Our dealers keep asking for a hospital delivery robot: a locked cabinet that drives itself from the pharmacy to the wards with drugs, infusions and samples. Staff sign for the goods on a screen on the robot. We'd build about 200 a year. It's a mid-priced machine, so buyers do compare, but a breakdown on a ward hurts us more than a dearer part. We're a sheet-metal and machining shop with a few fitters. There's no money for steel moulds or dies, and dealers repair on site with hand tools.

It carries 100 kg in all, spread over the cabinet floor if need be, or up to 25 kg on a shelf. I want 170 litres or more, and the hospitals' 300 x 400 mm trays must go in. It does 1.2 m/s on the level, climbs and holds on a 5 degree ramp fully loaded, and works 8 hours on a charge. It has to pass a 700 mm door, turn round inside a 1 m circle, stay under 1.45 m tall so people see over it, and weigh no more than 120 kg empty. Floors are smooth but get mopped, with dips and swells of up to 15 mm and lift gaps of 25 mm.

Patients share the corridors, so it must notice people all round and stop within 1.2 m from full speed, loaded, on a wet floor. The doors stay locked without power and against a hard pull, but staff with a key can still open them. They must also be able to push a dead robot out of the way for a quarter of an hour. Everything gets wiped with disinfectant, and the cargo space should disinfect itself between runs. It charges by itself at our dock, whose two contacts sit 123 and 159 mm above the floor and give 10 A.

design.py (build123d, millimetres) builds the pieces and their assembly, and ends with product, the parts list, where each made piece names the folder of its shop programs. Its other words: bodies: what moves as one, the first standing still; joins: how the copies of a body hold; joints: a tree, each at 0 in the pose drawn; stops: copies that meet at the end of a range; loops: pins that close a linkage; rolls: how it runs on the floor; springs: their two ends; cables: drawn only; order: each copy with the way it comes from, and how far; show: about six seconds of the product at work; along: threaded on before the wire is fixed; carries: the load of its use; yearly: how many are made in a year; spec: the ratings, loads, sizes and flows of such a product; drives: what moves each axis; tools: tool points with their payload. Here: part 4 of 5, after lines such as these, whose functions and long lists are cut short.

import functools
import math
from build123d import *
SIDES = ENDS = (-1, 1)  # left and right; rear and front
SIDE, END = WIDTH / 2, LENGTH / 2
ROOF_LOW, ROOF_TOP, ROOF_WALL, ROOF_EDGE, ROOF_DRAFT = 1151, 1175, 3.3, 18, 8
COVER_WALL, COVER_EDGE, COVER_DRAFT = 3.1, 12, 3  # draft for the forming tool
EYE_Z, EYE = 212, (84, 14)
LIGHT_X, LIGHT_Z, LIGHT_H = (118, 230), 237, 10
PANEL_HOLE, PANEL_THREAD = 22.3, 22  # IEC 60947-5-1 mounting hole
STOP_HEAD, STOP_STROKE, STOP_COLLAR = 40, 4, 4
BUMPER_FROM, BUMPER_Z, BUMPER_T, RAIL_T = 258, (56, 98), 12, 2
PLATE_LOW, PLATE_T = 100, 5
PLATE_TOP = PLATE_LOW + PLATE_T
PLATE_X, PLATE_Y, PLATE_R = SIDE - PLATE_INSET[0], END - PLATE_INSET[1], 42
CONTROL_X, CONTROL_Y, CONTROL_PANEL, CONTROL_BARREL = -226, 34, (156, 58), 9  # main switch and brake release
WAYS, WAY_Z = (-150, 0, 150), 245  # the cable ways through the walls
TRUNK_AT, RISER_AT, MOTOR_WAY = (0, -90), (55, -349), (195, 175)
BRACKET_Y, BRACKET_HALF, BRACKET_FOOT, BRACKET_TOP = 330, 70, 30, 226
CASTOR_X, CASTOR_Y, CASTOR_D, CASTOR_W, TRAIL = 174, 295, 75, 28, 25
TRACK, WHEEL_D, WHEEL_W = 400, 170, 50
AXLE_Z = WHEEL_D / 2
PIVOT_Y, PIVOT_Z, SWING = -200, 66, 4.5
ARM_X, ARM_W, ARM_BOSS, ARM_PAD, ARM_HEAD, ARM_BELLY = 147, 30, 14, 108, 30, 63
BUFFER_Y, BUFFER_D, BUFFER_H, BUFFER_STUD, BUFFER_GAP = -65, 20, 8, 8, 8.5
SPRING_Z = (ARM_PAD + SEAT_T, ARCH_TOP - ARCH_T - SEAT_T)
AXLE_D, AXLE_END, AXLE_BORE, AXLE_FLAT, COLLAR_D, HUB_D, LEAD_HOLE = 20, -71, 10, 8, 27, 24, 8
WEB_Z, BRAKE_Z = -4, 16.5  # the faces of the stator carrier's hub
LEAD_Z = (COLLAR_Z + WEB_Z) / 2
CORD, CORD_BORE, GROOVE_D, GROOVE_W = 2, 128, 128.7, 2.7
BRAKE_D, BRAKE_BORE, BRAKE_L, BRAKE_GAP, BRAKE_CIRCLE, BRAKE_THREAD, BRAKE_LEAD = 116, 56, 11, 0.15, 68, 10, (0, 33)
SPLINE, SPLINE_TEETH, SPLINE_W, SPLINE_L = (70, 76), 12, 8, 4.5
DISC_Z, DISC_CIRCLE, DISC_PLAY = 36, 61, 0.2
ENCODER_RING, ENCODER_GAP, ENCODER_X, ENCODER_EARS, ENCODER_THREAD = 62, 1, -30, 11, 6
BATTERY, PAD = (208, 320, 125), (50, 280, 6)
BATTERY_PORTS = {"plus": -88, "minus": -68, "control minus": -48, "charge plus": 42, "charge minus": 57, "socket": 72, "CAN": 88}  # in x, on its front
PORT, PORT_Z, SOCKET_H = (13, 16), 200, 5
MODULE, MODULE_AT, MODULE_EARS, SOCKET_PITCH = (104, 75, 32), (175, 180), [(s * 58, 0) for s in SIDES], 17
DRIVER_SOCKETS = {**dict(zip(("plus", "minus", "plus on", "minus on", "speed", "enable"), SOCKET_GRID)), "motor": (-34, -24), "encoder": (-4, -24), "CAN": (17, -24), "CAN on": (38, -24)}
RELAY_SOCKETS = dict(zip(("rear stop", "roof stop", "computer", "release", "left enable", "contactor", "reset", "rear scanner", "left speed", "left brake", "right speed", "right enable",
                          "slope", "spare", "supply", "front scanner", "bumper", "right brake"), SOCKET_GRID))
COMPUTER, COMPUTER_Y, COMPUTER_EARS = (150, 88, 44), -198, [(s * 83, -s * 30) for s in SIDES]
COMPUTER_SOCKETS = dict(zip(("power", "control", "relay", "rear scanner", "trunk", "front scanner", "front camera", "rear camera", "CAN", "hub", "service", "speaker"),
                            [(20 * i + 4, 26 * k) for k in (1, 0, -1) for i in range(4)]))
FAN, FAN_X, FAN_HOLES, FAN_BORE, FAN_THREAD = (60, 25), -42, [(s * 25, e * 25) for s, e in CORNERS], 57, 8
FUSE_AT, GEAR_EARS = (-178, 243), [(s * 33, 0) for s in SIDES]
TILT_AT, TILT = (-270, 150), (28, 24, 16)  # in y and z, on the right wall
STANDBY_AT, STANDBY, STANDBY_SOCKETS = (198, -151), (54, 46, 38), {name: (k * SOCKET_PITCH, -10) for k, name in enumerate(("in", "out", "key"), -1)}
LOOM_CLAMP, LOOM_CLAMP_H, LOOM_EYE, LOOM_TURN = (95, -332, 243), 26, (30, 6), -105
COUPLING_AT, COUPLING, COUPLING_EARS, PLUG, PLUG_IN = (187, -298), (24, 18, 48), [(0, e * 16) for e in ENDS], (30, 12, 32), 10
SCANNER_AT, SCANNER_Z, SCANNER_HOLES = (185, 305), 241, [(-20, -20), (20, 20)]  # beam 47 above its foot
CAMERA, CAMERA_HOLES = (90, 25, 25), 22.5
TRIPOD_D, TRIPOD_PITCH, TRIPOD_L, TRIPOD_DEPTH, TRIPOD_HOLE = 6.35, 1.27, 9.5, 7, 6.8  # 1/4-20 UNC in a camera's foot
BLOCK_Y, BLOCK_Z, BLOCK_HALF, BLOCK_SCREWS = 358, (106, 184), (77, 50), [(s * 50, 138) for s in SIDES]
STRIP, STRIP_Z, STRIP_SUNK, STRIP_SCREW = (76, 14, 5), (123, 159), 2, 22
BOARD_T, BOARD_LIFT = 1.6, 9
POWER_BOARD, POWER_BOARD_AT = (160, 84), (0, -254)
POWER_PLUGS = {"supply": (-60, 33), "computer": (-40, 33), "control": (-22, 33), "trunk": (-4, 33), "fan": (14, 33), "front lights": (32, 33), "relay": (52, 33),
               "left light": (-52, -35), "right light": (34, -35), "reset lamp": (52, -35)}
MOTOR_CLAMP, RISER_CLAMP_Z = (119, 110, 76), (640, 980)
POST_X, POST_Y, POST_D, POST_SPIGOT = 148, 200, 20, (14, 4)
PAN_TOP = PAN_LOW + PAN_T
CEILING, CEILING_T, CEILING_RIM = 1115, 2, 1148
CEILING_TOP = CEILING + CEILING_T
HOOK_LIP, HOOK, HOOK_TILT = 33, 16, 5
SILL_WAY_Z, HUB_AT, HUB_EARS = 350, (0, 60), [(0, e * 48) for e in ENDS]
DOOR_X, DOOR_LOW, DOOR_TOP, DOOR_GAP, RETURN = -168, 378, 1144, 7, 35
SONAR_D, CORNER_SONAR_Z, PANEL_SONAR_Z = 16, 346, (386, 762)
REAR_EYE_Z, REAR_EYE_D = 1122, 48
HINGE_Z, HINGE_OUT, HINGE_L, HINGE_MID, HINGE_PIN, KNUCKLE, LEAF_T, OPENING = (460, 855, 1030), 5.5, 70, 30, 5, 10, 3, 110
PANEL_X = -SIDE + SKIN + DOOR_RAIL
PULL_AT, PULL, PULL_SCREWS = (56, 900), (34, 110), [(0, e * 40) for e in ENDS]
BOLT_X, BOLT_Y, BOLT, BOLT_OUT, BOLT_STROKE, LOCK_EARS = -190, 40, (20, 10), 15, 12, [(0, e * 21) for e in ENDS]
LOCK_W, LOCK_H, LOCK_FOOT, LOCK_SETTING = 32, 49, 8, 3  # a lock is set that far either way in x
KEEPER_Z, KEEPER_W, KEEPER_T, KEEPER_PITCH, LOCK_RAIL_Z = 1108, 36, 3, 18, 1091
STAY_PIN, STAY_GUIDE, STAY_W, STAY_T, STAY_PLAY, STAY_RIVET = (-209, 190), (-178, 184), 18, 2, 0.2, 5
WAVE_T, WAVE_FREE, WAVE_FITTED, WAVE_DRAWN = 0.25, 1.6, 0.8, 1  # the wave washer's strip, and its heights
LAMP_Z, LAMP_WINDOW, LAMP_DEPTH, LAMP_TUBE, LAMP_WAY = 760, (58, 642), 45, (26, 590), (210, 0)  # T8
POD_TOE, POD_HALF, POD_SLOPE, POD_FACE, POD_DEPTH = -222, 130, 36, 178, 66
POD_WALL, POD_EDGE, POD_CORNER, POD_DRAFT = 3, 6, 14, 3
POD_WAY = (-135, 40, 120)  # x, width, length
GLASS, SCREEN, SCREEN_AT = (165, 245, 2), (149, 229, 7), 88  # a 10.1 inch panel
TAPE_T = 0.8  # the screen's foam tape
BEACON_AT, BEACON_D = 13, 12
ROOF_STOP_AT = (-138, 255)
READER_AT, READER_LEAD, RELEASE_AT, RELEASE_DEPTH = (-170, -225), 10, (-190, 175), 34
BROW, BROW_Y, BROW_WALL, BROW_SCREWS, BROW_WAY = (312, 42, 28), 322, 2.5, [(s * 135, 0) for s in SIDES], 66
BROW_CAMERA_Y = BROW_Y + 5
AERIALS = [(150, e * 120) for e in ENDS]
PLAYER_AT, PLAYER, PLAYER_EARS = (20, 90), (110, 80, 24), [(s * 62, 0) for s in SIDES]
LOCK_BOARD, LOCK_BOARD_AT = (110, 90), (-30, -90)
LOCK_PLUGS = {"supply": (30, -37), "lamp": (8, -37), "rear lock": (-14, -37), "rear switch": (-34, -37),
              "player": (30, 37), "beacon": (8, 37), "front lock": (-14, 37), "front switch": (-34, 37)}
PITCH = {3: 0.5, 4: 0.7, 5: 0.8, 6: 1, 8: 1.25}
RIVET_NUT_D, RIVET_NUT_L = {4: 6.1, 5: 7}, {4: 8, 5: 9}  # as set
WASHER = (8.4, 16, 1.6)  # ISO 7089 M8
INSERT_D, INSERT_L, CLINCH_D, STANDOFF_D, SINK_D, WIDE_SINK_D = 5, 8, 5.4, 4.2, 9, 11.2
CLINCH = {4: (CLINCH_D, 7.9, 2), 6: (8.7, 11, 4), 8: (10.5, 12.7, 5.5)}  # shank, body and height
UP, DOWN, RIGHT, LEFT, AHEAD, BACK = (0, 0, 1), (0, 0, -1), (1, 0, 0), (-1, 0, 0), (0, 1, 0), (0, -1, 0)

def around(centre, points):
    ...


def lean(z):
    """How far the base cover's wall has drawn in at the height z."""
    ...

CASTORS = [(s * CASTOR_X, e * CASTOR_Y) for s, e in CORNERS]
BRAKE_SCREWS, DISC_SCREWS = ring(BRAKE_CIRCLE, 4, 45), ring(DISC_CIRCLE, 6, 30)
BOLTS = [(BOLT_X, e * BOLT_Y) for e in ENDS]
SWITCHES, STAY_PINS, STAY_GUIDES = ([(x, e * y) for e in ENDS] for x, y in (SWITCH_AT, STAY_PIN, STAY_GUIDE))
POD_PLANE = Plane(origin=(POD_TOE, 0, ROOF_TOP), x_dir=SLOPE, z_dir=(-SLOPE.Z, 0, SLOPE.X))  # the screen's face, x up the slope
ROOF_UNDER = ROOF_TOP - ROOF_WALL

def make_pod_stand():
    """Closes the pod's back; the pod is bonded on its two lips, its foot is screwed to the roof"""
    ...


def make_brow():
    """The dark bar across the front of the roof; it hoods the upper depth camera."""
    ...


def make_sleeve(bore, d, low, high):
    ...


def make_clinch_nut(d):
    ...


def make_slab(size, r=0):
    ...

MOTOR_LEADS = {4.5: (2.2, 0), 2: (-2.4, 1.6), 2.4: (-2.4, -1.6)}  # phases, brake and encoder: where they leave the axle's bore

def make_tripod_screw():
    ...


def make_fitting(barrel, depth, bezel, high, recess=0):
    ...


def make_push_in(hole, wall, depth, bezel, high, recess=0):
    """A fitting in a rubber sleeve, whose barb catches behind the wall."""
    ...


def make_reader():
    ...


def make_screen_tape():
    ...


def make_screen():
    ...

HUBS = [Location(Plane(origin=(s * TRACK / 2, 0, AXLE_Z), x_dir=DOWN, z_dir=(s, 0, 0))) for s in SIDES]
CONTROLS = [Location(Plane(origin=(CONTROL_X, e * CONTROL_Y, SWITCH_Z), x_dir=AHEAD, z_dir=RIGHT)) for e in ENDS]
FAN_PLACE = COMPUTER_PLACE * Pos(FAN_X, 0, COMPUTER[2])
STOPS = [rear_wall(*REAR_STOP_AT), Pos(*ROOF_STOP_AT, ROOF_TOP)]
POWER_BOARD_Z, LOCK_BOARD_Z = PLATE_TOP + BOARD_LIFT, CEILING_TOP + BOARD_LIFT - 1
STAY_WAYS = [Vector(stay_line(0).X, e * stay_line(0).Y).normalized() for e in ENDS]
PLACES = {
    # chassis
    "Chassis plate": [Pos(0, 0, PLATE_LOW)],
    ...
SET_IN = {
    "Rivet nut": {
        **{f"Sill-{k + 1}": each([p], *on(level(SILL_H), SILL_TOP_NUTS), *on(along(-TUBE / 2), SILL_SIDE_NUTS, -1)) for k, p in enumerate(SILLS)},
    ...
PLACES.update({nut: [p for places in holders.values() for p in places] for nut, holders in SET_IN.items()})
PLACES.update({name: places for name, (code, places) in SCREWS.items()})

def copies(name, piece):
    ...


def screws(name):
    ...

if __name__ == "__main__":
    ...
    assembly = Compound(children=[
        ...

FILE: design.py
        *copies("Pod stand", make_pod_stand()),  # Pod stand
        *copies("Screen tape", make_screen_tape()),  # Screen tape
        *copies("Screen", make_screen()),  # Screen
        *copies("Beacon", make_push_in(BEACON_D, POD_WALL + 0.5, 12, 18, 14)),  # Beacon
        *copies("Brow", make_brow()),  # Brow
        *copies("Tripod screw", make_tripod_screw()),  # Tripod screw
        *copies("Card reader", make_reader()),  # Card reader
        *copies("Key release", make_fitting(PANEL_THREAD, RELEASE_DEPTH, 27, 2, 8)),  # Key release
        *copies("Antenna", make_slab((20, 100, 3), 2)),  # Antenna
        *copies("Rivet nut", make_sleeve(5, RIVET_NUT_D[5], -RIVET_NUT_L[5], 0)),  # Rivet nut
        *copies("Small rivet nut", make_sleeve(4, RIVET_NUT_D[4], -RIVET_NUT_L[4], 0)),  # Small rivet nut
        *copies("Clinch nut", make_clinch_nut(4)),  # Clinch nut
        *screws("Castor screw"),  # Castor screw
        *screws("Tail screw"),  # Tail screw
        *screws("Fork screw"),  # Fork screw
        *screws("Droop screw"),  # Droop screw
        *screws("Pin set screw"),  # Pin set screw
        *screws("Axle cap screw"),  # Axle cap screw
        *screws("Hub lid screw"),  # Hub lid screw
        *screws("Brake screw"),  # Brake screw
        *screws("Brake disc screw"),  # Brake disc screw
        *screws("Encoder screw"),  # Encoder screw
        *screws("Strap screw"),  # Strap screw
        *screws("Module screw"),  # Module screw
        *screws("Computer screw"),  # Computer screw
        *screws("Contactor screw"),  # Contactor screw
        *screws("Gear screw"),  # Gear screw
        *screws("Fan screw"),  # Fan screw
        *screws("Board screw"),  # Board screw
        *screws("Bracket screw"),  # Bracket screw
        *screws("Camera screw"),  # Camera screw
        *screws("Block screw"),  # Block screw
        *screws("Terminal screw"),  # Terminal screw
        *screws("Scanner screw"),  # Scanner screw
        *screws("Scanner shelf screw"),  # Scanner shelf screw
        *screws("Socket screw"),  # Socket screw
        *screws("Deck screw"),  # Deck screw
        *screws("Skirt screw"),  # Skirt screw
        *screws("Cover screw"),  # Cover screw
        *screws("Sill screw"),  # Sill screw
        *screws("Splice screw"),  # Splice screw
        *screws("Corner screw"),  # Corner screw
        *screws("Ceiling screw"),  # Ceiling screw
        *screws("Floor screw"),  # Floor screw
        *screws("Hatch screw"),  # Hatch screw
        *screws("Liner screw"),  # Liner screw
        *screws("Sensor hub screw"),  # Sensor hub screw
        *screws("Band screw"),  # Band screw
        *screws("Frame leaf screw"),  # Frame leaf screw
        *screws("Door leaf screw"),  # Door leaf screw
        *screws("Keeper screw"),  # Keeper screw
        *screws("Pull screw"),  # Pull screw
        *screws("Guide screw"),  # Guide screw
        *screws("Lock screw"),  # Lock screw
        *screws("Roof bay screw"),  # Roof bay screw
        *screws("Switch screw"),  # Switch screw
        *screws("Lamp screw"),  # Lamp screw
        *screws("Roof screw"),  # Roof screw
        *screws("Pod screw"),  # Pod screw
    ])


# ================================================================ Pieces

STEEL, SHEET_ALU, BAR_ALU, TUBE_ALU, STAINLESS = "mild steel S235", "aluminium 5052-H32", "aluminium 6061-T6", "aluminium 6063-T6", "stainless steel 304"
WHITE, BLACK, ALU, ZINC = "#ecebe6 paint", "black paint", "aluminium", "zinc steel"

MADE = {
    **dict.fromkeys(("Chassis plate", "Chassis wall", "Bulkhead", "Wheel arch", "Switch panel", "Bumper rail", "End bracket"), (STEEL, BLACK)),
    **dict.fromkeys(("Battery strap", "Axle cap", "Post"), (STEEL, ZINC)),
    "Scanner shelf": (STEEL, WHITE),
    **dict.fromkeys(("Deck", "Slot liner"), (SHEET_ALU, BLACK)),
    **dict.fromkeys(("Arm", "Pivot fork", "Hub shell", "Hub lid"), (BAR_ALU, "black anodised aluminium")),
    "Stator carrier": (BAR_ALU, ALU),
    **dict.fromkeys(("Axle", "Pivot pin"), ("alloy steel 42CrMo4", "blackened steel")),
    "Castor bracket": (SHEET_ALU, "black anodised aluminium"),
    "Charging block": ("acetal (POM)", "black plastic"),
    "Charging strip": ("copper", "nickel"),
    **dict.fromkeys(("Rear cover", "Front cover", "Roof", "Screen pod"), ("ABS", "#ecebe6 plastic")),
    **dict.fromkeys(("Cover boss", "Roof pillar"), ("ABS", "light grey plastic")),
    "Camera window": ("acrylic", "black plastic"),
    **dict.fromkeys(("Skirt", "Right band", "Left band", "Skin", "Rear door", "Front door", "Pod stand"), (SHEET_ALU, WHITE)),
    **dict.fromkeys(("Floor pan", "Ceiling", "Splice plate", "Door panel", "Hinge block"), (SHEET_ALU, ALU)),
    **dict.fromkeys(("Sill", "Upright", "Corner bracket", "Door rail", "Door stile", "Floor runner"), (TUBE_ALU, ALU)),
    **dict.fromkeys(("Cargo floor", "Floor hatch", "Liner", "Shelf", "Keeper", "Stay bracket", "Door stay", "Stay guide"), (STAINLESS, "stainless steel")),
    "Brow": ("PA12", "#2b2b2e paint"),
    **dict.fromkeys(("Power board", "Lock board"), ("FR4", "green plastic")),
    "Pivot gusset": (STEEL, BLACK),
    "Rocker spring": ("spring steel", BLACK),
    "Spring seat": ("acetal (POM)", "black plastic"),
    "Keeper shroud": (STAINLESS, "stainless steel"),
    "Sill cap": (SHEET_ALU, WHITE),
}


def thread(d, start, end, male=False, pitch=None):
    return {"male": male, "d": d, "pitch": pitch or PITCH.get(d, 1), "from": list(start), "to": list(end)}


def bores(d, points, low, high):
    return [thread(d, (*p, low), (*p, high)) for p in points]


def barrel(depth):
    return [thread(PANEL_THREAD, (0, 0, 0), (0, 0, -depth), True)]


def unit(name, finish, material, grams, threads=None):
    return {"bought": name, "finish": finish, "material": material, "grams": grams, **({"threads": threads} if threads else {})}


DARK, GREY = "black plastic", "dark grey plastic"
CASTOR = "swivel castor 75 mm, 100 kg, double ball race, sealed wheel bearings, polyurethane tread"
MOTOR = "frameless outer-rotor brushless motor 117 x 24, 24 V 250 W, 10 N m rated, 25 N m peak, Hall sensors"
BRAKE = "slim spring-applied brake 24 V 18 W, 16 N m, two friction faces, floating disc on a toothed hub, gap set to 0.15 by its maker"
RELEASE = "key switch 22 mm, 24 V 2 A, quarter turn with detent, three contacts, key trapped when turned"
CONNECTOR = "keyed latching connector, 18 poles, 13 A, crimp contacts, with a screw-on hood"
ENCODER = "magnetic ring encoder 4096 counts, 5 V"
SCANNER = "laser scanner (lidar) 270 degrees, 10 m, 12 V 4 W, Ethernet, with switched outputs and select inputs for its protective fields"
STOP = "emergency stop button 22 mm, 40 mm latching head, two channels, 24 V"
LOCK = "motor-driven slam bolt lock 24 V 8 W, 12 mm stroke, spring-locked, brass bolt in a greased guide, with bolt position sensor and cable release"
LAMP = "ultraviolet lamp 24 V 18 W, T8 tube in a recessed reflector with ballast and clip-on guard"
HINGE = "security butt hinge 70 mm with a knurled pin in a blind bore"
SPONGE = "hollow silicone sponge seal 10 x 6, 30 N a metre, self-adhesive"
LIGHT = "LED light strip 24 V 1 W in a smoked polycarbonate lens"

BOUGHT = {
    "Edge trim": unit("edge trim for 3 mm sheet, self-adhesive", "black rubber", "rubber EPDM", 8),
    "Bumper": unit("foam safety bumper 42 high with a two-channel switch strip, 24 V, trips within 3 mm, self-adhesive", "black rubber", "foam", 330),
    "Post washer": {"bought": "ISO7089 M8"},
    "Lock nut": {"bought": "ISO7040 M6"},
    "Deck nut": {"bought": "CLINCH M6"},
    "Post nut": unit("self-clinching nut M8", ZINC, "steel", 3.5, [thread(8, (0, 0, CLINCH[8][2]), (0, 0, -0.9))]),
    "Motor lead clamp": unit("stand-off cable clamp 18 x 6, self-adhesive", DARK, "PA6", 3),
    "Trunk clamp": unit("cable clamp 15 mm, self-adhesive", DARK, "PA6", 2),
    "Loom clamp": unit("stand-off cable clamp 30 x 6, self-adhesive", DARK, "PA6", 3),
    "Cover socket": unit(CONNECTOR, DARK, "PA6 V0", 16),
    "Cover plug": unit(CONNECTOR, "white plastic", "PA6 V0", 9),
    "Large cable bush": unit("push-in rubber grommet for a 30 mm hole", "black rubber", "rubber EPDM", 2),
    "Small cable bush": unit("push-in rubber grommet for a 20 mm hole", "black rubber", "rubber EPDM", 1),
    "Castor plate": unit(CASTOR, "blackened steel", "steel", 190),
    "Castor fork": unit(CASTOR, "blackened steel", "steel", 240),
    "Castor axle": unit(CASTOR, ZINC, "steel", 25),
    "Castor wheel": unit(CASTOR, "black rubber", "TPU", 170),
    "Pivot bush": unit("flanged plain bush 12 x 14 x 12, PTFE-lined bronze", "bronze", "phosphor bronze", 5),
    "Pivot clip": {"bought": "DIN6799 9"},
    "Buffer": unit("rubber buffer 20 x 8 with M6 stud", "black rubber", "rubber NR", 8, [thread(6, (0, 0, 0), (0, 0, -BUFFER_STUD), True)]),
    "Droop sleeve": unit("steel spacer 10 x 6.4 x 50", ZINC, "steel", 18),
    "Droop ring": unit("rubber ring buffer 28 x 9.5 x 8", "black rubber", "rubber NR", 5),
    "Droop washer": unit("heavy washer 6.4 x 30 x 3", ZINC, "steel", 16),
    "Axle potting": unit("silicone potting compound", "black rubber", "silicone", 1),
    "Key": unit("parallel key ISO 773 8 x 7 x 18", "steel", "steel C45", 7),
    "Motor stator": unit(MOTOR, "copper", "electrical steel M270-35A", 1050),
    "Motor rotor": unit(MOTOR, "steel", "steel", 530),
    "Tyre": unit("bonded polyurethane tyre 170 x 50", "dark grey rubber", "TPU", 290),
    "Brake magnet": unit(BRAKE, "blackened steel", "steel", 730, bores(4, BRAKE_SCREWS, BRAKE_Z, BRAKE_Z + BRAKE_THREAD)),
    "Brake armature": unit(BRAKE, "steel", "steel", 170),
    "Brake disc": unit(BRAKE, "dark grey paint", "aluminium", 30),
    "Brake hub": unit(BRAKE, "steel", "steel", 65, bores(4, DISC_SCREWS, DISC_Z, DISC_Z - SPLINE_L)),
    "Encoder head": unit(ENCODER + ", read head", DARK, "PBT-GF30", 4),
    "Encoder ring": unit("magnet ring 62 x 52 x 4 for the encoder", GREY, "ferrite", 13),
    "Shaft seal": unit("lip seal 20 x 30 x 5", "black rubber", "rubber NBR", 4),
    "Bearing shim": unit("shim ring DIN 988 20 x 26 x 1, picked to take up the end play", "steel", "spring steel", 2),
    "Hub cap": unit("sealing end cap 22 x 4, rubber on steel", "black rubber", "rubber NBR", 3),
    "Hub O-ring": {"bought": f"ORING {CORD_BORE}x{CORD}"},
    "Bearing inner ring": {"bought": "BEARING 6004"},
    "Bearing outer ring": {"bought": "BEARING 6004"},
    "Battery": unit("LiFePO4 battery 25.6 V 40 Ah with BMS protection, thermistor, switched, fused charge port and locking plugs", "#2c4f8a plastic", "ABS V0", 9800),
    "Battery pad": unit("EPDM foam pad 280 x 50 x 6, self-adhesive", "black rubber", "foam", 12),
    "Servo driver": unit("servo driver 24 V, 15 A rated, 30 A peak, CAN, two-channel safe torque off, encoder and Hall signals passed on", "black paint", "aluminium", 320),
    "Safety relay": unit("programmable safety relay 24 V 3 W with speed and direction monitor for two axes, eight two-channel inputs, reset and feedback inputs, field-select outputs, "
                         "timed outputs for contactor and safe torque off, two brake outputs with holding voltage", "#e0b800 plastic", "PA6 V0", 230),
    "Tilt sensor": unit("two-channel safety inclination sensor with gyroscope, 24 V 0.5 W", DARK, "PBT-GF30", 25),
    "Standby supply": unit("DC buffer module 24 V 3 A with a 0.4 Ah NiMH pack, charger, fuse and start input", GREY, "ABS V0", 170),
    "Computer": unit("navigation computer 24 V 35 W with inertial unit, CAN and Ethernet", "dark grey paint", "aluminium", 850,
                     bores(4, around((FAN_X, 0), FAN_HOLES), COMPUTER[2], COMPUTER[2] - FAN_THREAD)),
    "Fan": unit("fan 60 x 25, 12 V 2 W, with a finger guard on each side", DARK, "PBT-GF30", 60),
    "Main fuse": unit("bolt-down fuse 40 A 58 V in a covered holder", DARK, "PA6 V0", 60),
    "Main switch": unit("battery isolator switch 48 V 100 A worked by a cylinder lock, covered terminals", "#c0281e plastic", "PA6 V0", 130, barrel(CONTROL_BARREL)),
    "Brake release": unit(RELEASE, ZINC, "zinc", 110, barrel(CONTROL_BARREL)),
    "Brake release barrel": unit(RELEASE, "chrome", "brass", 20),
    "Contactor": unit("contactor 100 A with a mirror contact, coil 24 V 3 W with diode, covered terminals", DARK, "PA6 V0", 260),
    "Precharge resistor": unit("aluminium-clad resistor 47 ohm 25 W, covered terminals", ALU, "aluminium", 15),
    "Base standoff": {"bought": "STANDOFF M3x14"},
    "Roof standoff": {"bought": "STANDOFF M3x10"},
    "Terminal spacer": unit("brass spacer 8 x 4.3 x 26, nickel-plated", "nickel", "brass", 8),
    "Terminal washer": unit("large brass washer ISO 7093 M4, nickel-plated", "nickel", "brass", 1),
    "Lug": unit("crimped ring terminal M4 for 2.5 mm2", "nickel", "copper", 0.3),
    "Terminal nut": {"bought": "ISO10511 M4"},
    "Scanner": unit(SCANNER, "light grey paint", "aluminium", 100, bores(3, SCANNER_HOLES, 0, 6)),
    "Scanner window": unit(SCANNER, "#8f93b8 plastic", "PC", 35),
    "Depth camera": unit("depth camera 90 x 25 x 25, USB 5 V 2 W", "dark grey paint", "aluminium", 75,
                         bores(3, [(s * CAMERA_HOLES, 0) for s in SIDES], 0, 5) + [thread(TRIPOD_D, *[(0, y - CAMERA[1] / 2, CAMERA[2] / 2) for y in (0, TRIPOD_DEPTH)], pitch=TRIPOD_PITCH)]),
    "Tripod screw": unit("button head screw 1/4-20 UNC x 3/8", "stainless steel", "stainless steel 304", 3.5, [thread(TRIPOD_D, (0, 0, 0), (0, 0, -TRIPOD_L), True, TRIPOD_PITCH)]),
    "Left light strip": unit(LIGHT + ", left", "#2f3340 plastic", "PC", 14),
    "Right light strip": unit(LIGHT + ", right", "#2f3340 plastic", "PC", 14),
    "Speaker": unit("boxed speaker 8 ohm 3 W, self-adhesive", GREY, "ABS", 55),
    "Grille film": unit("hard-coated polycarbonate film 93 x 51 x 0.2, self-adhesive round its edge", "#ecebe6 plastic", "PC", 1),
    "Reset button": unit("push-in illuminated piezo button 12 mm in a rubber sleeve, 24 V 0.3 W", "#e8a060 plastic", "TPE", 6),
    "Charge socket": unit("two-pole charge socket 22 mm, 30 V 10 A, keyed", "grey paint", "zinc", 30, barrel(24)),
    "Stop button": unit(STOP, "#e0a088 plastic", "PA6", 35, barrel(38)),
    "Stop button head": unit(STOP, "#a8392c plastic", "PA6", 12),
    "Panel nut": unit("panel nut M22 x 1", ZINC, "brass", 7, [thread(PANEL_THREAD, (0, 0, 0), (0, 0, 5))]),
    "Insert": {"bought": f"INSERT M4x{INSERT_L}"},
    "Shelf stud": unit("shelf stud 12 x 12 with M5 thread and hexagon socket", "stainless steel", "stainless steel 303", 11, [thread(5, (0, 0, 0), (0, 0, -8), True)]),
    "Gasket": unit(SPONGE + ", joined to a frame", "dark grey rubber", "foam", 40),
    "Meeting seal": unit(SPONGE, "dark grey rubber", "foam", 10),
    "Skin pad": unit("EPDM foam pad 100 x 12 x 1.5, self-adhesive", "black rubber", "foam", 0.3),
    "Hatch seal": unit("die-cut silicone gasket 1 mm", "dark grey rubber", "silicone", 19),
    "Threshold seal": unit("sanitary silicone sealant", "white rubber", "silicone", 2),
    "Ultrasonic sensor": unit("ultrasonic sensor 16 mm in a rubber sleeve, 12 V 0.1 W", "#77787a plastic", "TPE", 8),
    "Side sensor": unit("time-of-flight side sensor 28 mm in a rubber sleeve, 12 V 0.5 W", DARK, "TPE", 20),
    "Sensor hub": unit("range sensor controller, ten channels, 12 V 2 W, RS-485", DARK, "ABS", 90),
    "Rear camera": unit("panel-mount wide-angle camera, USB 5 V 1 W", "#1f2c55 plastic", "PC", 30, barrel(18)),
    "Lock": unit(LOCK, ZINC, "steel", 200, bores(4, LOCK_EARS, 0, LOCK_FOOT)),
    "Lock bolt": unit(LOCK, "brass", "brass", 75),
    "Door switch": unit("reed door switch 24 V 0.5 A", "white plastic", "ABS", 8),
    "Door magnet": {"bought": "MAGNET 10x3"},
    "Lamp fitting": unit(LAMP, "stainless steel", "stainless steel 304", 750),
    "Ultraviolet tube": unit(LAMP, "clear", "glass", 70),
    "Screen computer": unit("screen computer 24 V 10 W with Wi-Fi, mobile radio and RS-485", "dark grey paint", "aluminium", 240),
    "Door pull": unit("recessed door pull 110 x 34 with two brass M4 inserts, screwed from behind", "light grey plastic", "ABS", 24, bores(4, PULL_SCREWS, -SIDE - PANEL_X, INSERT_L - SIDE - PANEL_X)),
    "Clinch nut": {"bought": "CLINCH M4"},
    **{name: unit(f"blind rivet nut M{d}, knurled, flush head", ZINC, "steel", grams, [thread(d, (0, 0, 0), (0, 0, -RIVET_NUT_L[d]))]) for name, d, grams in (("Rivet nut", 5, 1.3), ("Small rivet nut", 4, 1))},
    "Stay rivet": {"bought": f"RIVET {STAY_RIVET}x{KEEPER_T + STAY_PLAY + STAY_T:g}"},
    "Stay washer": {**unit(f"wave spring washer {WASHER[0]} x {WASHER[1]} x {WAVE_T}, one wave, {WAVE_FREE} high when free, 18 N at {WAVE_FITTED}", "stainless steel", "stainless spring steel 301", 0.3), "flexible": True},
    "Friction washer": {"bought": "NYLON M8"},
    "Guide washer": unit("large washer ISO 7093 M4", "stainless steel", "stainless steel 304", 1),
    "Key release": unit("key cylinder 22 mm that pulls two Bowden cables", "chrome", "zinc", 70, barrel(RELEASE_DEPTH)),
    "Frame leaf": unit(HINGE + ", frame half", "stainless steel", "stainless steel 304", 62),
    "Door leaf": unit(HINGE + ", door half", "stainless steel", "stainless steel 304", 28),
    "Hinge pin": unit(HINGE + ", pin", "stainless steel", "stainless steel 304", 11),
    "Screen": unit("touch screen 10.1 inch, 12 V 5 W", DARK, "glass", 420),
    "Screen tape": unit("double-sided acrylic foam tape 0.8, die-cut frame", "black rubber", "foam", 2),
    "Beacon": unit("push-in LED beacon 12 mm in a rubber sleeve, 24 V 0.5 W", "white plastic", "TPE", 6),
    "Card reader": unit("RFID card reader, USB 5 V 0.5 W, self-adhesive", "white plastic", "ABS", 40),
    "Antenna": unit("flat antenna for Wi-Fi and mobile radio, self-adhesive", DARK, "ABS", 8),
}


def names(*pieces):
    return [f"{piece}-{k + 1}" for piece in pieces for k in range(len(PLACES[piece]))]


def share(k, *pieces, of=2):
    """The copies that belong to the k-th of several like sub-assemblies."""
    return [copy for piece in pieces for n in [len(PLACES[piece]) // of] for copy in names(piece)[k * n:(k + 1) * n]]


def place(copy):
    piece, _, number = copy.rpartition("-")
    return PLACES[piece][int(number) - 1]


HOLDER = {copy: holder for nut, holders in SET_IN.items() for copy, holder in zip(names(nut), [holder for holder, places in holders.items() for p in places])}


def nuts_in(*holders):
    return [nut for nut, holder in HOLDER.items() if holder in holders]


def join(some, others, how):
    """Joins copies pair by pair, or in equal lots to each of the others."""
    return [[copy, others[k * len(others) // len(some)], how] for k, copy in enumerate(some)]


# ================================================================ Bodies, joins and joints

HANDS, DOORS = ("left", "right"), ("rear", "front")
CASTOR_NAMES = [f"{end} {hand} castor" for hand in HANDS for end in DOORS]
STOP_NAMES = ("rear stop button", "roof stop button")
LEAVES, COVERS = names("Rear door", "Front door"), names("Rear cover", "Front cover")
BUSHES, LARGE_BUSHES, SONARS, NUTS = names("Small cable bush"), names("Large cable bush"), names("Ultrasonic sensor"), names("Panel nut")
INSERTS, BROW_INSERTS = names("Insert")[:-2], names("Insert")[-2:]

BODIES = {"frame": [], "brake release": names("Brake release barrel")}
for k in (0, 1):
    BODIES[f"{HANDS[k]} arm"] = share(k, "Arm", "Axle cap", "Axle cap screw", "Pivot bush", "Castor bracket", "Tail screw", "Axle", "Axle potting", "Key", "Stator carrier", "Motor stator", "Brake magnet", "Brake armature", "Brake screw",
                                      "Encoder head", "Encoder screw", "Bearing inner ring", "Bearing shim") + share(2 * k, "Spring seat", "Castor plate", "Castor screw", of=4)
    BODIES[f"{HANDS[k]} wheel"] = share(k, "Hub shell", "Hub cap", "Hub lid", "Hub lid screw", "Tyre", "Motor rotor", "Brake disc", "Brake hub", "Brake disc screw", "Encoder ring", "Shaft seal", "Hub O-ring", "Bearing outer ring")
    BODIES[f"{DOORS[k]} door"] = [LEAVES[k], *nuts_in(*share(k, "Door rail")), *names("Meeting seal")[:k],
                                  *share(k, "Door rail", "Door stile", "Hinge block", "Door panel", "Keeper", "Keeper shroud", "Stay bracket", "Stay rivet", "Keeper screw", "Door pull", "Pull screw", "Door magnet", "Door leaf", "Door leaf screw")]
    BODIES[f"{DOORS[k]} stay"] = share(k, "Door stay")
    BODIES[f"{DOORS[k]} bolt"] = share(k, "Lock bolt")
    BODIES[STOP_NAMES[k]] = share(k, "Stop button head")
for k, castor in enumerate(CASTOR_NAMES):
    BODIES[f"{castor} fork"] = share(k, "Castor fork", "Castor axle", of=4)
    BODIES[f"{castor} wheel"] = share(k, "Castor wheel", of=4)

JOINS = [
    # the chassis is stitch-welded (MAG) in a jig
    *join(names("Chassis wall", "Bulkhead", "Pivot gusset", "Wheel arch", "Bumper rail"), names("Chassis plate"), "weld"), *join(names("Pivot gusset"), names("Chassis wall"), "weld"),
    *[["Bulkhead-1", wall, "weld"] for wall in names("Chassis wall")], *join(names("Wheel arch"), names("Chassis wall"), "weld"), ["Switch panel-1", "Wheel arch-1", "weld"],
    *join(names("Deck nut"), names("Chassis wall"), "press"), *join(names("Post nut"), names("Chassis wall"), "press"),
    ["Edge trim-1", "Bulkhead-1", "glue"], *join(names("Motor lead clamp"), names("Chassis plate"), "glue"), *join(names("Trunk clamp"), names("Liner"), "glue"),

    *join(LARGE_BUSHES[:6], names("Chassis wall"), "press"), *join(LARGE_BUSHES[6:8], names("Chassis plate"), "press"), *join(LARGE_BUSHES[8:], names("Deck", "Floor pan"), "press"),
    *join(BUSHES[:4], names("Sill"), "press"), *join(BUSHES[4:], names("Ceiling"), "press"),
    *join(names("Base standoff"), names("Chassis plate"), "press"), *join(names("Roof standoff"), names("Ceiling"), "press"),
    *join(names("Pivot bush"), names("Arm"), "press"), *join(names("Droop ring"), names("Droop sleeve"), "press"),
    *join(names("Stator carrier"), names("Axle"), "press"), *join(names("Hub cap"), names("Hub shell"), "press"),
    *join(names("Bearing outer ring")[1::2], names("Hub shell"), "press"), *join(names("Bearing outer ring")[::2], names("Hub lid"), "press"),
    *join(names("Shaft seal"), names("Hub lid"), "press"), *join(names("Axle potting"), names("Axle"), "glue"),
    *join(names("Motor stator"), names("Stator carrier"), "glue"), *join(names("Motor rotor"), names("Hub shell"), "glue"),
    *join(names("Tyre"), names("Hub shell"), "glue"), *join(names("Encoder ring"), names("Hub lid"), "glue"),
    ["Battery pad-1", "Battery strap-1", "glue"], ["Bumper-1", "Bumper rail-1", "glue"], ["Speaker-1", "Rear cover-1", "glue"], ["Grille film-1", "Rear cover-1", "glue"], ["Reset button-1", "Rear cover-1", "press"],
    *[pair for piece in ("Cover boss", "Loom clamp", "Camera window", "Left light strip", "Right light strip") for pair in join(names(piece), COVERS, "glue")],
    # the knurled inserts are melted in
    *join(INSERTS, names("Cover boss", "Roof pillar"), "press"), *join(BROW_INSERTS, names("Brow"), "press"),
    *[[nut, holder, "press" if nut.startswith("Clinch") else "crimp"] for nut, holder in HOLDER.items()],
    *join(SONARS[:4], names("Left band", "Right band"), "press"), *join(SONARS[4:], names("Skin"), "press"), *join(names("Side sensor"), names("Left band", "Right band"), "press"),
    *join(names("Shelf"), names("Shelf stud")[:2], "rests"), *join(names("Shelf"), names("Shelf stud")[2:4], "rests"),
    *join(names("Shelf"), names("Shelf stud")[4:6], "rests"), *join(names("Shelf"), names("Shelf stud")[6:], "rests"),
    *[["Gasket-1", face, "glue"] for face in names("Liner", "Cargo floor", "Ceiling")], ["Meeting seal-1", "Front door-1", "glue"],
    *join(names("Door rail"), LEAVES, "glue"), *join(names("Door rail"), names("Door panel"), "glue"), *join(names("Door magnet"), names("Door panel"), "glue"),
    *join(names("Door stile"), LEAVES, "glue"), *join(names("Door stile"), names("Door panel"), "glue"), *join(names("Skin pad"), names("Floor pan", "Skin"), "glue"),
    *join(names("Hinge block"), LEAVES, "glue"), *join(names("Hinge pin"), names("Frame leaf"), "press"),
    *join(names("Keeper shroud"), names("Keeper"), "weld"),
    *[[copy, face, "glue"] for copy in names("Threshold seal", "Sill cap") for face in names("Left band", "Cargo floor")],
    *join(names("Roof pillar", "Antenna", "Card reader"), names("Roof"), "glue"), ["Screen pod-1", "Pod stand-1", "glue"], ["Screen tape-1", "Screen pod-1", "glue"], ["Screen-1", "Screen tape-1", "glue"], ["Beacon-1", "Screen pod-1", "press"],
]

JOINTS = [{"name": "brake release", "type": "hinge", "on": "frame", "moves": "brake release", "at": CONTROLS[0].position, "axis": RIGHT, "range": [0, 90], "holds_by": names("Brake release barrel", "Brake release")}]
LOOPS, STOPS_AT, DRIVES, SPRINGS = [], [], [], []
for k, s in enumerate(SIDES):
    arm, wheel, door, bolt, stay = f"{HANDS[k]} arm", f"{HANDS[k]} wheel", f"{DOORS[k]} door", f"{DOORS[k]} bolt", f"{DOORS[k]} stay"
    JOINTS += [
        {"name": arm, "type": "hinge", "on": "frame", "moves": arm, "at": [s * ARM_X, PIVOT_Y, PIVOT_Z], "axis": RIGHT, "range": [-SWING, SWING]},
        {"name": wheel, "type": "hinge", "on": arm, "moves": wheel, "at": [s * TRACK / 2, 0, AXLE_Z], "axis": LEFT},
        {"name": bolt, "type": "slide", "on": "frame", "moves": bolt, "at": [*BOLTS[k], CEILING_TOP], "axis": UP, "range": [0, BOLT_STROKE]},
        {"name": door, "type": "hinge", "on": "frame", "moves": door, "at": [DOOR_X, s * (END + HINGE_OUT), HINGE_Z[1]], "axis": [0, 0, -s], "range": [0, OPENING],
         "after": {bolt: BOLT_STROKE}, "holds_by": share(k, "Keeper", "Lock bolt")},
        {"name": stay, "type": "hinge", "on": door, "moves": stay, "at": [*STAY_PINS[k], KEEPER_Z], "axis": UP, "holds_by": share(2 * k, "Friction washer", of=4) + share(k, "Door stay")},
        {"name": STOP_NAMES[k], "type": "slide", "on": "frame", "moves": STOP_NAMES[k], "at": STOPS[k].position, "axis": -Plane(STOPS[k]).z_dir, "range": [0, STOP_STROKE],
         "holds_by": share(k, "Stop button head", "Stop button")},
    ]
    LOOPS.append({"between": [stay, "frame"], "type": "slot", "at": [*STAY_GUIDES[k], KEEPER_Z + STAY_T / 2], "axis": UP, "along": STAY_WAYS[k]})
    SPRINGS.append({"copy": names("Rocker spring")[k], "from": [arm, [s * ARM_X, 0, SPRING_Z[0]]], "to": ["frame", [s * ARM_X, 0, SPRING_Z[1]]]})
    STOPS_AT += [
        {"joint": arm, "at": -SWING, "between": share(k, "Arm", "Droop ring")},
        {"joint": arm, "at": SWING, "between": share(k, "Arm", "Buffer")},
        {"joint": bolt, "at": 0, "between": share(k, "Lock bolt", "Lock")},
        {"joint": door, "at": OPENING, "between": share(k, "Door stay", "Stay guide")},
    ]
    DRIVES += [
        {"joint": wheel, "by": share(k, "Motor stator", "Motor rotor"), "rated": 10, "peak": 25, "speed": 810, "brake": True},
        {"joint": bolt, "by": share(k, "Lock", "Lock bolt"), "rated": 20, "peak": 40, "speed": 30},
    ]
for castor, (x, y) in zip(CASTOR_NAMES, CASTORS):
    JOINTS += [
        {"name": f"{castor} swivel", "type": "hinge", "on": "frame" if y > 0 else f"{HANDS[x > 0]} arm", "moves": f"{castor} fork", "at": [x, y, PLATE_LOW - 10], "axis": UP},
        {"name": f"{castor} wheel", "type": "hinge", "on": f"{castor} fork", "moves": f"{castor} wheel", "at": [x, y - TRAIL, CASTOR_D / 2], "axis": LEFT},
    ]

# ================================================================ Cables
#
# Rails
#   25.6 V drives, 30 A running, 60 A peak: battery > 40 A fuse > main switch > 100 A contactor > right servo driver > left servo driver, on 6 mm2; the return goes straight to the battery.
#     A resistor across the contactor charges the drivers' capacitors within a second, and the contactor closes only after that.
#   25.6 V controls, 6 A: main switch > power board (7.5 A fuse) > computer 1.4 A, trunk 2.1 A, standby supply and through it the safety relay with contactor, brakes and the drivers' logic 1.9 A,
#     light strips and the reset button's lamp 0.2 A.
#   12 V, 0.5 A: power board > fan. The computer feeds the scanners and the sensor hub with 12 V, and the cameras with 5 V, through their data cables.
#   25.6 V trunk > lock board > locks, lamp, beacon and screen computer; that feeds screen, card reader and upper cameras. 5 V for the lock board's logic is made on it.
#   Charge, 10 A: strips or socket > the battery's fused charge port, which its BMS keeps dead until a charger is found.
# Loads and inputs
#   Each motor (3 x 1.5 mm2 in PTFE) and its encoder with the Hall sensors: its own servo driver, through the hollow axle. CAN joins drivers and battery to the computer.
#   Each brake: the safety relay, which lowers it to 12 V (4.5 W) once it has lifted. The motors can't feed the brakes, as these aren't on the drivers' rail.
#   Both stop buttons, the bumper and both scanners' protective fields: the safety relay. It has the drivers ramp down, then takes both channels of their
#     safe torque off, drops the contactor and sets the brakes. It can't be reset while the contactor's mirror contact shows that it has stuck.
#   Each wheel's encoder and Hall signals, passed on by its driver, and the tilt sensor: the safety relay. It picks the scanners' fields by speed and slope, through their yellow leads,
#     and stops the robot above 1.2 m/s on the level, above 0.3 m/s on a slope of 2 degrees or more, and above 0.15 m/s when it backs under power or while the fields are short for a door or the dock.
#     The computer slows ahead of a mapped ramp. The front field reaches 1.5 m at full speed and on any slope. Laden, on a mopped floor and with 0.15 s to react,
#     the robot stops within 1 m on the level and 0.25 m down the 5 degree ramp (1 m with all its load in the front half). The bumper's 14 mm before the hinges stop it from 0.15 m/s.
#   Reset button: the safety relay.
#   Door switches: the lock board, where they lie in series with the lamp's gate drive and are reported to the computer, which blocks travel.
#   Scanners (Ethernet), base cameras (USB), speaker and sensor hub (RS-485): the computer. Ultrasonic and side sensors: the sensor hub.
# The brake release is a key switch on the safety relay. Turned, it has the relay take the torque off and lift both brakes, which a stop button, the bumper or more than 0.5 m/s set again.
#   Its third contact starts the standby supply, whose 10 Wh feed relay and brakes for half an hour when the battery is flat or switched off.
# Without power, the key release on the roof draws both bolts through two Bowden cables.
# Each base cover's leads end in one plug under the deck, after a loop of 480: the cover is drawn 380 off, clear of the chassis, and is then unplugged.
# Whatever runs from the roof to the ceiling lies in a loop, so that the roof can be held 150 up while it is plugged in.

RED, BLUE, SLATE, ORANGE, YELLOW, JACKET = "red rubber", "blue rubber", "grey rubber", "orange rubber", "yellow rubber", "black rubber"
INLET_H = 12  # the supply's header on the power board
PAN_LANE, ROOF_LANE, PLAYER_Z, HUB_Z = 345, 1152, CEILING_TOP + 14, PAN_TOP + 14
SLOT, PLAYER_PITCH, BOWDEN_BEND = 6.5, 19, 40  # between the cables in a large grommet; between the screen computer's sockets; the radius of the key's cables
REAR_WAY, MID_WAY, FRONT_WAY = WAYS
SAME = None  # as at the corner before


def filled(corners):
    points = []
    for corner in corners:
        points.append(Vector(*[tuple(points[-1])[k] if v is SAME else v for k, v in enumerate(corner)]))
    return points


def back(*corners):
    """The far end of a cable, given from its terminal outward."""
    return filled(corners)[::-1]


def lead(d, finish, *corners, moving=("frame", 0), bend=0):
    """A cable along corners, rounded to more than three diameters; the first moving[1] corners lie on the body moving[0]."""
    points = filled(corners)
    ways = [(b - a).normalized() for a, b in zip(points, points[1:])]
    through = [(0, points[0], ways[0])]
    for k, (point, a, b) in enumerate(zip(points[1:], ways, ways[1:]), 1):
        run = (bend or 3 * d + 0.5) * math.tan(math.radians(a.get_angle(b)) / 2)
        through += [(k, point - a * run, a), (k, point + b * run, b)] if run > 0.05 else [(k, point, a)]
    through.append((len(ways), points[-1], ways[-1]))
    return {"d": d, "finish": finish, "through": [[moving[0] if k < moving[1] else "frame", [round(v, 2) for v in point], [round(v, 3) for v in way]] for k, point, way in through]}


def terminal(copy, spot, x):
    """From a spot on a unit, across the robot to x."""
    return [(place(copy) * Pos(spot)).position, (x, SAME, SAME)]


def driver(s, name, out):
    return terminal(names("Servo driver")[s > 0], (*DRIVER_SOCKETS[name], MODULE[2] + SOCKET_H), s * out)


def relay(name, out):
    return terminal("Safety relay-1", (*RELAY_SOCKETS[name], MODULE[2] + SOCKET_H), out)


def standby(name, lane):
    return [(place("Standby supply-1") * Pos(*STANDBY_SOCKETS[name], STANDBY[2] + SOCKET_H)).position, (SAME, SAME, lane)]


def computer(name, out):
    return terminal("Computer-1", (*COMPUTER_SOCKETS[name], COMPUTER[2] + SOCKET_H), -out)


def battery(name, y):
    return [(BATTERY_PORTS[name], BATTERY[1] / 2 + SOCKET_H, PORT_Z), (SAME, y, SAME)]


def fuse(s, z):
    return [(FUSE_AT[0] + s * 15, FUSE_AT[1], PLATE_TOP + 28), (SAME, SAME, z)]


def way(y, i, k, x=SAME):
    """In line with one of the nine places in a wall's grommet."""
    return (x, y + i * SLOT, WAY_Z + k * SLOT)


def rise(at, z, lane):
    """From a terminal straight up or down to a lane."""
    return [(*at, z), (*at, lane)]


def power_plug(name, lane, pin=0):
    x, y = around(POWER_BOARD_AT, [POWER_PLUGS[name]])[0]
    return rise((x + pin, y), POWER_BOARD_Z + BOARD_T + INLET_H * (name == "supply"), lane)


def lock_plug(name, lane):
    return rise(around(LOCK_BOARD_AT, [LOCK_PLUGS[name]])[0], LOCK_BOARD_Z + BOARD_T, lane)


def player_port(e, k, out):
    y = PLAYER_AT[1] + e * (PLAYER[1] / 2 + 4)
    return [(PLAYER_AT[0] + k * PLAYER_PITCH, y, PLAYER_Z), (SAME, y + e * out, SAME)]


def behind(copy, depth, further, aside=0):
    """Out of the back of a panel fitting."""
    return [(place(copy) * Pos(aside, 0, -d)).position for d in (depth, depth + further)]


def riser(u, v, lane):
    """From over the battery up through the deck, back along the floor pan, and up behind the liner."""
    return [*rise((TRUNK_AT[0] + 2 * u, TRUNK_AT[1] + 2 * v), lane, PAN_LANE + v), (RISER_AT[0] + u, -290, SAME), *rise((RISER_AT[0] + u, RISER_AT[1] + v), PAN_LANE + v, ROOF_LANE + 4 - v)]


def motor_way(s, i, k, low, high):
    """Up through one of the nine places in the plate's grommet."""
    return rise((s * (MOTOR_WAY[0] + i * SLOT), MOTOR_WAY[1] + k * SLOT), low, high)


# For each lead of a hub: its diameter and colour, its way into the axle's bore, its place in the clamp, how far it dips, and its place in the grommet.
HUB_LEADS = {
    "phases": (4.5, ORANGE, [(33, 0), (-2.6, 0)], -4, 22, (-1, 1)),
    "encoder": (2.4, SLATE, [(ENCODER_X + 6, 0), (-12, -2.5), (2.7, -2.5)], 0, 14, (0, 0)),
    "brake": (2, RED, [(-3, BRAKE_LEAD[1]), (-16, BRAKE_LEAD[1]), (-19, 2.6), (2.7, 2.6)], 3.5, 14, (1, -1)),
}


def hub_lead(s, name, high, *rest):
    """Out of the axle and at once down, away from the plate; in a bow that follows the rocker, through the clamp and up into the base."""
    d, finish, inside, aside, dip, slot = HUB_LEADS[name]
    x, y, low = MOTOR_CLAMP
    bore = [(*inside[-1], LEAD_Z - 16), (0, 1.45 * inside[-1][1], LEAD_Z - 32), (*MOTOR_LEADS[d], AXLE_END + 15), (*MOTOR_LEADS[d], x + aside - TRACK / 2)]
    local = [(*p, LEAD_Z + 1) for p in inside] + bore
    bow = [(SAME, 44 - dip, low - dip), (SAME, y - 50, SAME), (SAME, y - 20, low), (SAME, y + 30 - aside, SAME)]
    return lead(d, finish, *[(HUBS[s > 0] * Pos(p)).position for p in local], *bow, *motor_way(s, *slot, low, high), *rest, moving=(f"{HANDS[s > 0]} arm", len(local) + 1))


# The heights at which a cover's leads lie in its clamp and its plug
LOOM = {"charge": 232, "right light": 237, "stop": 241, "reset": 245, "reset lamp": 248.5, "speaker": 252, "left light": 255.5}


def loom(name, x, e=-1):
    """From x through a cover's clamp, and round the loop to its plug."""
    y, end = LOOM_CLAMP[1], COUPLING_AT[0] - COUPLING[0] / 2 + PLUG_IN - PLUG[0]
    return [(-e * u, -e * v, LOOM[name]) for u, v in ((x, y), (LOOM_TURN, y), (LOOM_TURN, COUPLING_AT[1]), (end, COUPLING_AT[1]))]


def coupling(name, out, e=-1):
    """Out of the side of a cover's socket."""
    return [(-e * COUPLING_AT[0], -e * (COUPLING_AT[1] + COUPLING[1] / 2 + v), LOOM[name]) for v in (0, out)]


def sensor_leads(k):
    s, e = SIDES[k], ENDS[k]
    port = [[(s * 34, y, HUB_Z), (s * 60, y, HUB_Z)] for y in (HUB_AT[1] + 12 * n for n in range(-2, 3))][::-e]
    sill = [[(s * 105, y, SILL_WAY_Z + z), (s * x, y, SILL_WAY_Z + z)] for x, y, z in ((200, -4, 2), (182, 0, -4), (200, 4, 2))][::-e]
    corner = [back(*behind(SONARS[2 * k + n], 14, 36)) for n in (0, 1)][::-e]
    low, high = (back(*behind(SONARS[4 + 2 * k + n], 14, 14)) for n in (0, 1))
    return [
        lead(3, JACKET, *port[0], (s * 20, e * 250, PANEL_SONAR_Z[0]), *low),
        lead(3, JACKET, *port[1], (s * 75, e * 150, 365), (s * 25, high[0].Y, 365), (s * 25, high[0].Y, 680), (0, high[0].Y, 720), *high),
        lead(3, JACKET, *port[2], *sill[0], *corner[0]),
        lead(3, JACKET, *port[3], *sill[1], *back(*behind(f"Side sensor-{k + 1}", 24, 44))),
        lead(3, JACKET, *port[4], *sill[2], *corner[1]),
    ]


def light_port(x, e):
    return [(x, e * (END - lean(LIGHT_Z) - COVER_WALL - 3), LIGHT_Z), (x, e * (END - 29), LIGHT_Z)]


def camera_port(e, out):
    return [(-CAMERA[0] / 2, e * (BRACKET_Y + CAMERA[2] / 2), EYE_Z), (-out, SAME, SAME)]


def pod_point(up, deep, y=0):
    return POD_PLANE.from_local_coords((up, y, -deep))


def bowden(e, z, x):
    """From the key cylinder in a wide loop to a lock."""
    return lead(3, JACKET, (RELEASE_AT[0] + PANEL_THREAD / 2, RELEASE_AT[1], z), (x, SAME, SAME), *back((BOLT_X + LOCK_W / 2, e * BOLT_Y, CEILING_TOP + LOCK_H - 8), (x, SAME, SAME)), bend=BOWDEN_BEND)


STRIP_END = STRIP_SUNK - STRIP[2] + 40 - BLOCK_Y  # the terminal screws' tips
CABLES = [
    # drive supply
    lead(6, RED, *battery("plus", 280), (-145, SAME, SAME), *back(*fuse(1, 190))),
    lead(6, RED, *fuse(-1, 240), (-165, 120, 235), *back(*terminal("Main switch-1", (12, 0, 44), -155))),
    lead(6, RED, *terminal("Main switch-1", (-12, 0, 44), -160), way(MID_WAY, 0, 1, -125), *back(*terminal("Contactor-1", (12, 0, 60), 195), way(MID_WAY, 0, 1))),
    lead(6, RED, *terminal("Contactor-1", (-12, 0, 60), 205), *back(*driver(1, "plus", 220))),
    lead(6, RED, *driver(1, "plus on", 200), way(FRONT_WAY, 1, 0), *back(*driver(-1, "plus", 195), way(FRONT_WAY, 1, 0))),
    lead(6, JACKET, *battery("minus", 285), *back(*driver(-1, "minus", 205), (SAME, 290, SAME))),
    lead(6, JACKET, *driver(-1, "minus on", 190), way(FRONT_WAY, 0, 0), *back(*driver(1, "minus", 195), way(FRONT_WAY, 0, 0))),
    lead(2, RED, *terminal("Precharge resistor-1", (-8, 0, 14 + SOCKET_H), 145), *back(*terminal("Contactor-1", (12, -5, 60), 180))),
    lead(2, RED, *terminal("Precharge resistor-1", (8, 0, 14 + SOCKET_H), 165), *back(*terminal("Contactor-1", (-12, -5, 60), 185))),
    # hubs
    *[hub_lead(s, "phases", 120, *back(*driver(s, "motor", 200))) for s in SIDES],
    *[hub_lead(s, "encoder", 130, *back(*driver(s, "encoder", 200))) for s in SIDES],
    hub_lead(-1, "brake", 170, way(FRONT_WAY, -1, -1, -120), (-95, SAME, SAME), *back(*relay("left brake", 185), way(REAR_WAY, 0, 0, 195), (30, SAME, SAME))),
    hub_lead(1, "brake", 145, (230, 110, 210), (225, -110, 205), *back(*relay("right brake", 185))),
    # charging
    lead(4, RED, (STRIP_SCREW, STRIP_END, STRIP_Z[1]), (SAME, -305, SAME), (SAME, SAME, 215), *back(*battery("charge plus", 200), (SAME, SAME, 235), (SAME, -230, SAME))),
    lead(4, JACKET, (STRIP_SCREW, STRIP_END, STRIP_Z[0]), (SAME, -299, SAME), (SAME, -293, 190), *back(*battery("charge minus", 205), (SAME, SAME, 235), (SAME, -250, SAME))),
    lead(5, JACKET, *coupling("charge", 20), *back(*battery("socket", 210), (SAME, SAME, 265), (SAME, -265, SAME))),
    # power board
    lead(3, RED, *terminal("Main switch-1", (-12, -5, 44), -165), way(MID_WAY, -1, -1, -120), (-85, SAME, SAME), *back(*power_plug("supply", 235, -2.5))),
    lead(3, JACKET, *battery("control minus", 195), (SAME, SAME, 235), *back(*power_plug("supply", 235, 2.5))),
    lead(5, JACKET, *computer("power", 200), way(REAR_WAY, -1, -1), (-80, SAME, SAME), *back(*power_plug("computer", 255))),
    lead(4, SLATE, *computer("control", 190), (SAME, -295, 190), (-60, SAME, SAME), *back(*power_plug("control", 185))),
    lead(3, JACKET, (FAN_PLACE * Pos(-15, FAN[0] / 2, FAN[1] / 2)).position, (SAME, SAME, 240), way(REAR_WAY, 0, -1, -145), (-85, SAME, SAME), *back(*power_plug("fan", 250))),
    lead(3, JACKET, *coupling("right light", 20, 1), *back(*power_plug("front lights", 260), (SAME, 240, SAME))),
    lead(3, JACKET, *coupling("left light", 10), *back(*power_plug("left light", 140))),
    lead(3, JACKET, *coupling("right light", 35), *back(*power_plug("right light", 165))),
    lead(3, JACKET, *coupling("reset lamp", 30), *back(*power_plug("reset lamp", 155))),
    lead(4, JACKET, *standby("in", 170), (170, -260, 215), (80, SAME, SAME), *back(*power_plug("relay", 170))),
    # on the covers
    lead(5, JACKET, *behind("Charge socket-1", 24, 20), (155, SAME, 160), *loom("charge", 150)),
    lead(3, JACKET, light_port(122, -1)[0], *loom("right light", 122)),
    lead(4, YELLOW, *behind("Stop button-1", 38, 20), *loom("stop", 162)),
    lead(3, YELLOW, *behind("Reset button-1", 18, 14, -2), *loom("reset", 169)),
    lead(3, JACKET, *behind("Reset button-1", 18, 14, 2), *loom("reset lamp", 174)),
    lead(3, JACKET, *behind("Speaker-1", 18, 10), (-100, -335, 210), (-90, -352, LOOM["speaker"]), (130, SAME, SAME), *loom("speaker", 130)),
    lead(3, JACKET, *light_port(-130, -1), (-110, -352, LOOM["left light"]), (130, SAME, SAME), *loom("left light", 130)),
    lead(3, JACKET, light_port(-140, 1)[0], *loom("right light", 140, 1)),
    lead(3, JACKET, *light_port(124, 1), (90, SAME, 231), *back(*light_port(-124, 1), (-90, SAME, 231))),
    # stop circuit
    lead(4, JACKET, *standby("out", 175), *back(*relay("supply", 165))),
    lead(4, YELLOW, *coupling("stop", 30), *back(*relay("rear stop", 175))),
    lead(3, YELLOW, *terminal("Tilt sensor-1", (0, 0, TILT[2] + SOCKET_H), 165), *back(*relay("slope", 165))),
    lead(3, YELLOW, *relay("left speed", 185), way(REAR_WAY, 1, -1, 190), (95, SAME, SAME), *back(*driver(-1, "speed", 185), way(FRONT_WAY, -1, 1), (0, SAME, SAME))),
    lead(3, YELLOW, *relay("right speed", 175), (SAME, -85, 230), *back(*driver(1, "speed", 175), (SAME, 120, 215))),
    lead(2, RED, *terminal("Brake release-1", (8, 0, 40), -170), way(MID_WAY, -1, 1, -120), *back(*standby("key", 205), way(MID_WAY, -1, 1, 150))),
    lead(4, YELLOW, *relay("roof stop", 185), way(REAR_WAY, 0, -1), (80, SAME, SAME), *riser(0, 5, 255), (0, -220, 1150), (-100, -200, 1152), (-60, 190, SAME), *back((ROOF_STOP_AT[0], ROOF_STOP_AT[1] - PANEL_THREAD / 2, 1147), (SAME, 205, SAME))),
    lead(3, YELLOW, *coupling("reset", 55), *back(*relay("reset", 175))),
    lead(3, YELLOW, (PLATE_X + 8, BUMPER_FROM, 77), (SAME, 224, SAME), (MOTOR_WAY[0] + SLOT, SAME, SAME), *motor_way(1, 1, 1, 77, 175), (180, 110, 205), (200, -110, 205), *back(*relay("bumper", 200))),
    lead(3, YELLOW, *behind("Scanner-1", 8, 20, 3), (-70, -310, 205), *back(*relay("rear scanner", 200), (SAME, -270, 210))),
    lead(3, YELLOW, *behind("Scanner-2", 8, 35, 3), (225, 110, 205), (215, -110, 205), *back(*relay("front scanner", 210))),
    lead(3, YELLOW, *terminal("Brake release-1", (-8, 0, 40), -160), way(MID_WAY, 0, -1, -130), (-90, SAME, SAME), *back(*relay("release", 185), way(REAR_WAY, 1, 0), (95, SAME, SAME))),
    lead(3, YELLOW, (place("Contactor-1") * Pos(-29, 0, 35)).position, (SAME, -120, SAME), (175, SAME, SAME), *back(*relay("contactor", 175))),
    lead(4, YELLOW, *relay("left enable", 180), way(REAR_WAY, -1, -1), (70, SAME, SAME), *back(*driver(-1, "enable", 185), way(FRONT_WAY, -1, 0), (-95, SAME, SAME))),
    lead(4, YELLOW, *relay("right enable", 185), (SAME, -95, 205), *back(*driver(1, "enable", 185), (SAME, 190, 240))),
    # data in the base
    lead(4, SLATE, *computer("relay", 195), way(REAR_WAY, -1, 0), *back(*relay("computer", 200), way(REAR_WAY, -1, 0))),
    lead(4, SLATE, *computer("CAN", 195), (SAME, -110, 220), (-155, -70, 235), (-155, 60, SAME), *back(*driver(-1, "CAN", 200), (SAME, 135, 225))),
    lead(4, SLATE, *driver(-1, "CAN on", 205), way(FRONT_WAY, 1, 1), *back(*driver(1, "CAN", 205), way(FRONT_WAY, 1, 1))),
    lead(4, SLATE, *battery("CAN", 275), *back(*driver(1, "CAN on", 195), (SAME, 280, 180))),
    lead(5, BLUE, *behind("Scanner-1", 8, 20, -3), *back(*computer("rear scanner", 195))),
    lead(5, BLUE, *computer("front scanner", 220), way(REAR_WAY, 0, 1), (-40, SAME, SAME), *back(*behind("Scanner-2", 8, 25, -3), (165, 190, 210), way(FRONT_WAY, -1, -1), (75, SAME, SAME))),
    lead(3, JACKET, *coupling("speaker", 15), (-100, -280, 240), *back(*computer("speaker", 175), (SAME, -275, 165))),
    lead(4, JACKET, *camera_port(-1, 105), *back(*computer("rear camera", 190), (SAME, -325, 195))),
    lead(4, JACKET, *camera_port(1, 115), (-170, 230, 230), *back(*computer("front camera", 190), (SAME, -170, 255), (-135, -70, 260))),
    # trunk and range sensors
    lead(6, JACKET, *power_plug("trunk", 255), *riser(-3, -2.5, 250), *back(*lock_plug("supply", ROOF_LANE + 4))),
    lead(5, BLUE, *computer("trunk", 205), way(REAR_WAY, 0, 0), (0, SAME, SAME), *riser(3.5, -2.5, 245), (58, -100, ROOF_LANE), *back(*player_port(-1, 2, 50))),
    lead(4, SLATE, *computer("hub", 210), way(REAR_WAY, 1, 0), (-35, SAME, SAME), *rise((-8, TRUNK_AT[1] + 5), 250, 352), *back(*rise((-8, HUB_AT[1] - 20), PAN_TOP + 24, 360))),
    *sensor_leads(0), *sensor_leads(1),
    # roof bay
    *[lead(3, RED, (BOLT_X + LOCK_W / 2 + 4, y, CEILING_TOP + 28), (-120, SAME, SAME), *back(*lock_plug(f"{door} lock", 1148))) for door, (x, y) in zip(DOORS, BOLTS)],
    *[lead(3, SLATE, *rise(at, CEILING + 6, 1138), (-125, 0.9 * at[1], SAME), *back(*lock_plug(f"{door} switch", 1142))) for door, at in zip(DOORS, SWITCHES)],
    lead(3, RED, *rise(LAMP_WAY, LAMP_Z + LAMP_WINDOW[1] / 2 - 1, 1140), (0, -160, SAME), *back(*lock_plug("lamp", 1148))),
    lead(4, JACKET, *player_port(-1, -1, 30), *back(*lock_plug("player", 1144))),
    lead(3, JACKET, *rise((0, 13 - END), REAR_EYE_Z + PANEL_THREAD / 2, 1148), (40, -200, 1146), (SAME, -60, 1140), *back(*player_port(-1, 1, 30))),
    lead(4, JACKET, pod_point(SCREEN_AT + 20, SCREEN[2] + 6 - TAPE_T), pod_point(SCREEN_AT + 20, 44), *rise((POD_WAY[0], 0), ROOF_TOP + 4, 1132), (-110, 180, SAME), *back(*player_port(1, -2, 50))),
    lead(3, JACKET, pod_point(POD_FACE - 8, BEACON_AT + 6), pod_point(POD_FACE - 8, 52), *rise((POD_WAY[0] + 12, -25), ROOF_TOP + 8, 1162), (-105, -170, SAME), (-30, SAME, SAME), *back(*lock_plug("beacon", 1160))),
    lead(3, JACKET, *rise(READER_AT, ROOF_TOP - 8, 1150), (-105, -210, SAME), (SAME, -30, SAME), *back(*player_port(-1, -2, 40))),
    lead(3, JACKET, (CAMERA[0] / 2, BROW_CAMERA_Y, ROOF_TOP + 12), *rise((BROW_WAY, BROW_CAMERA_Y), ROOF_TOP + 12, 1140), (-40, 240, SAME), *back(*player_port(1, 0, 30))),
    lead(2, JACKET, *rise(AERIALS[0], ROOF_UNDER - 3, 1155), (200, 200, SAME), *back(*player_port(1, 1, 80))),
    lead(2, JACKET, *rise(AERIALS[1], ROOF_UNDER - 3, 1150), (130, 240, SAME), *back(*player_port(1, 2, 110))),
    bowden(-1, 1148, -10), bowden(1, 1157, -80),
]

# ================================================================ Order of assembly


def put(some, way=None, travel=40, **more):
    return [{"put": list(some), **({"from": list(way), "travel": travel} if way else {}), **more}]


def axial(some, travel=40, sign=1):
    """Each copy comes in along its own z axis; those from one side go in together."""
    ways = {}
    for copy in some:
        ways.setdefault(tuple(round(sign * v, 4) + 0 for v in Plane(place(copy)).z_dir), []).append(copy)
    return [step for way, lot in ways.items() for step in put(lot, way, travel)]


def fit(*pieces, travel=40, sign=1):
    return [step for piece in pieces for step in axial(names(piece), travel, sign)]


def group(name, steps, way=None, travel=60, **more):
    return [{"group": name, "steps": steps}, *put([f"@{name}"], way, travel, **more)]


def with_nuts(piece):
    return put(names(piece)) + axial(nuts_in(*names(piece)), 10)


def castor_steps(k):
    return put(share(k, "Castor plate", "Castor fork", "Castor axle", "Castor wheel", of=4), DOWN) + axial(share(k, "Castor screw", of=4), 110)


def shelf_steps(shelf):
    """It goes in with its front raised, hooks under the back studs and is lowered."""
    tilt = Rot(0, HOOK_TILT, 0)
    return put([shelf], turn={"at": [POST_X, 0, place(shelf).position.Z], "axis": AHEAD, "angle": HOOK_TILT}, path=[(tilt * Pos(-HOOK, 0, 0)).position, (tilt * Pos(0, 0, 30)).position, [-440, 0, 0]])
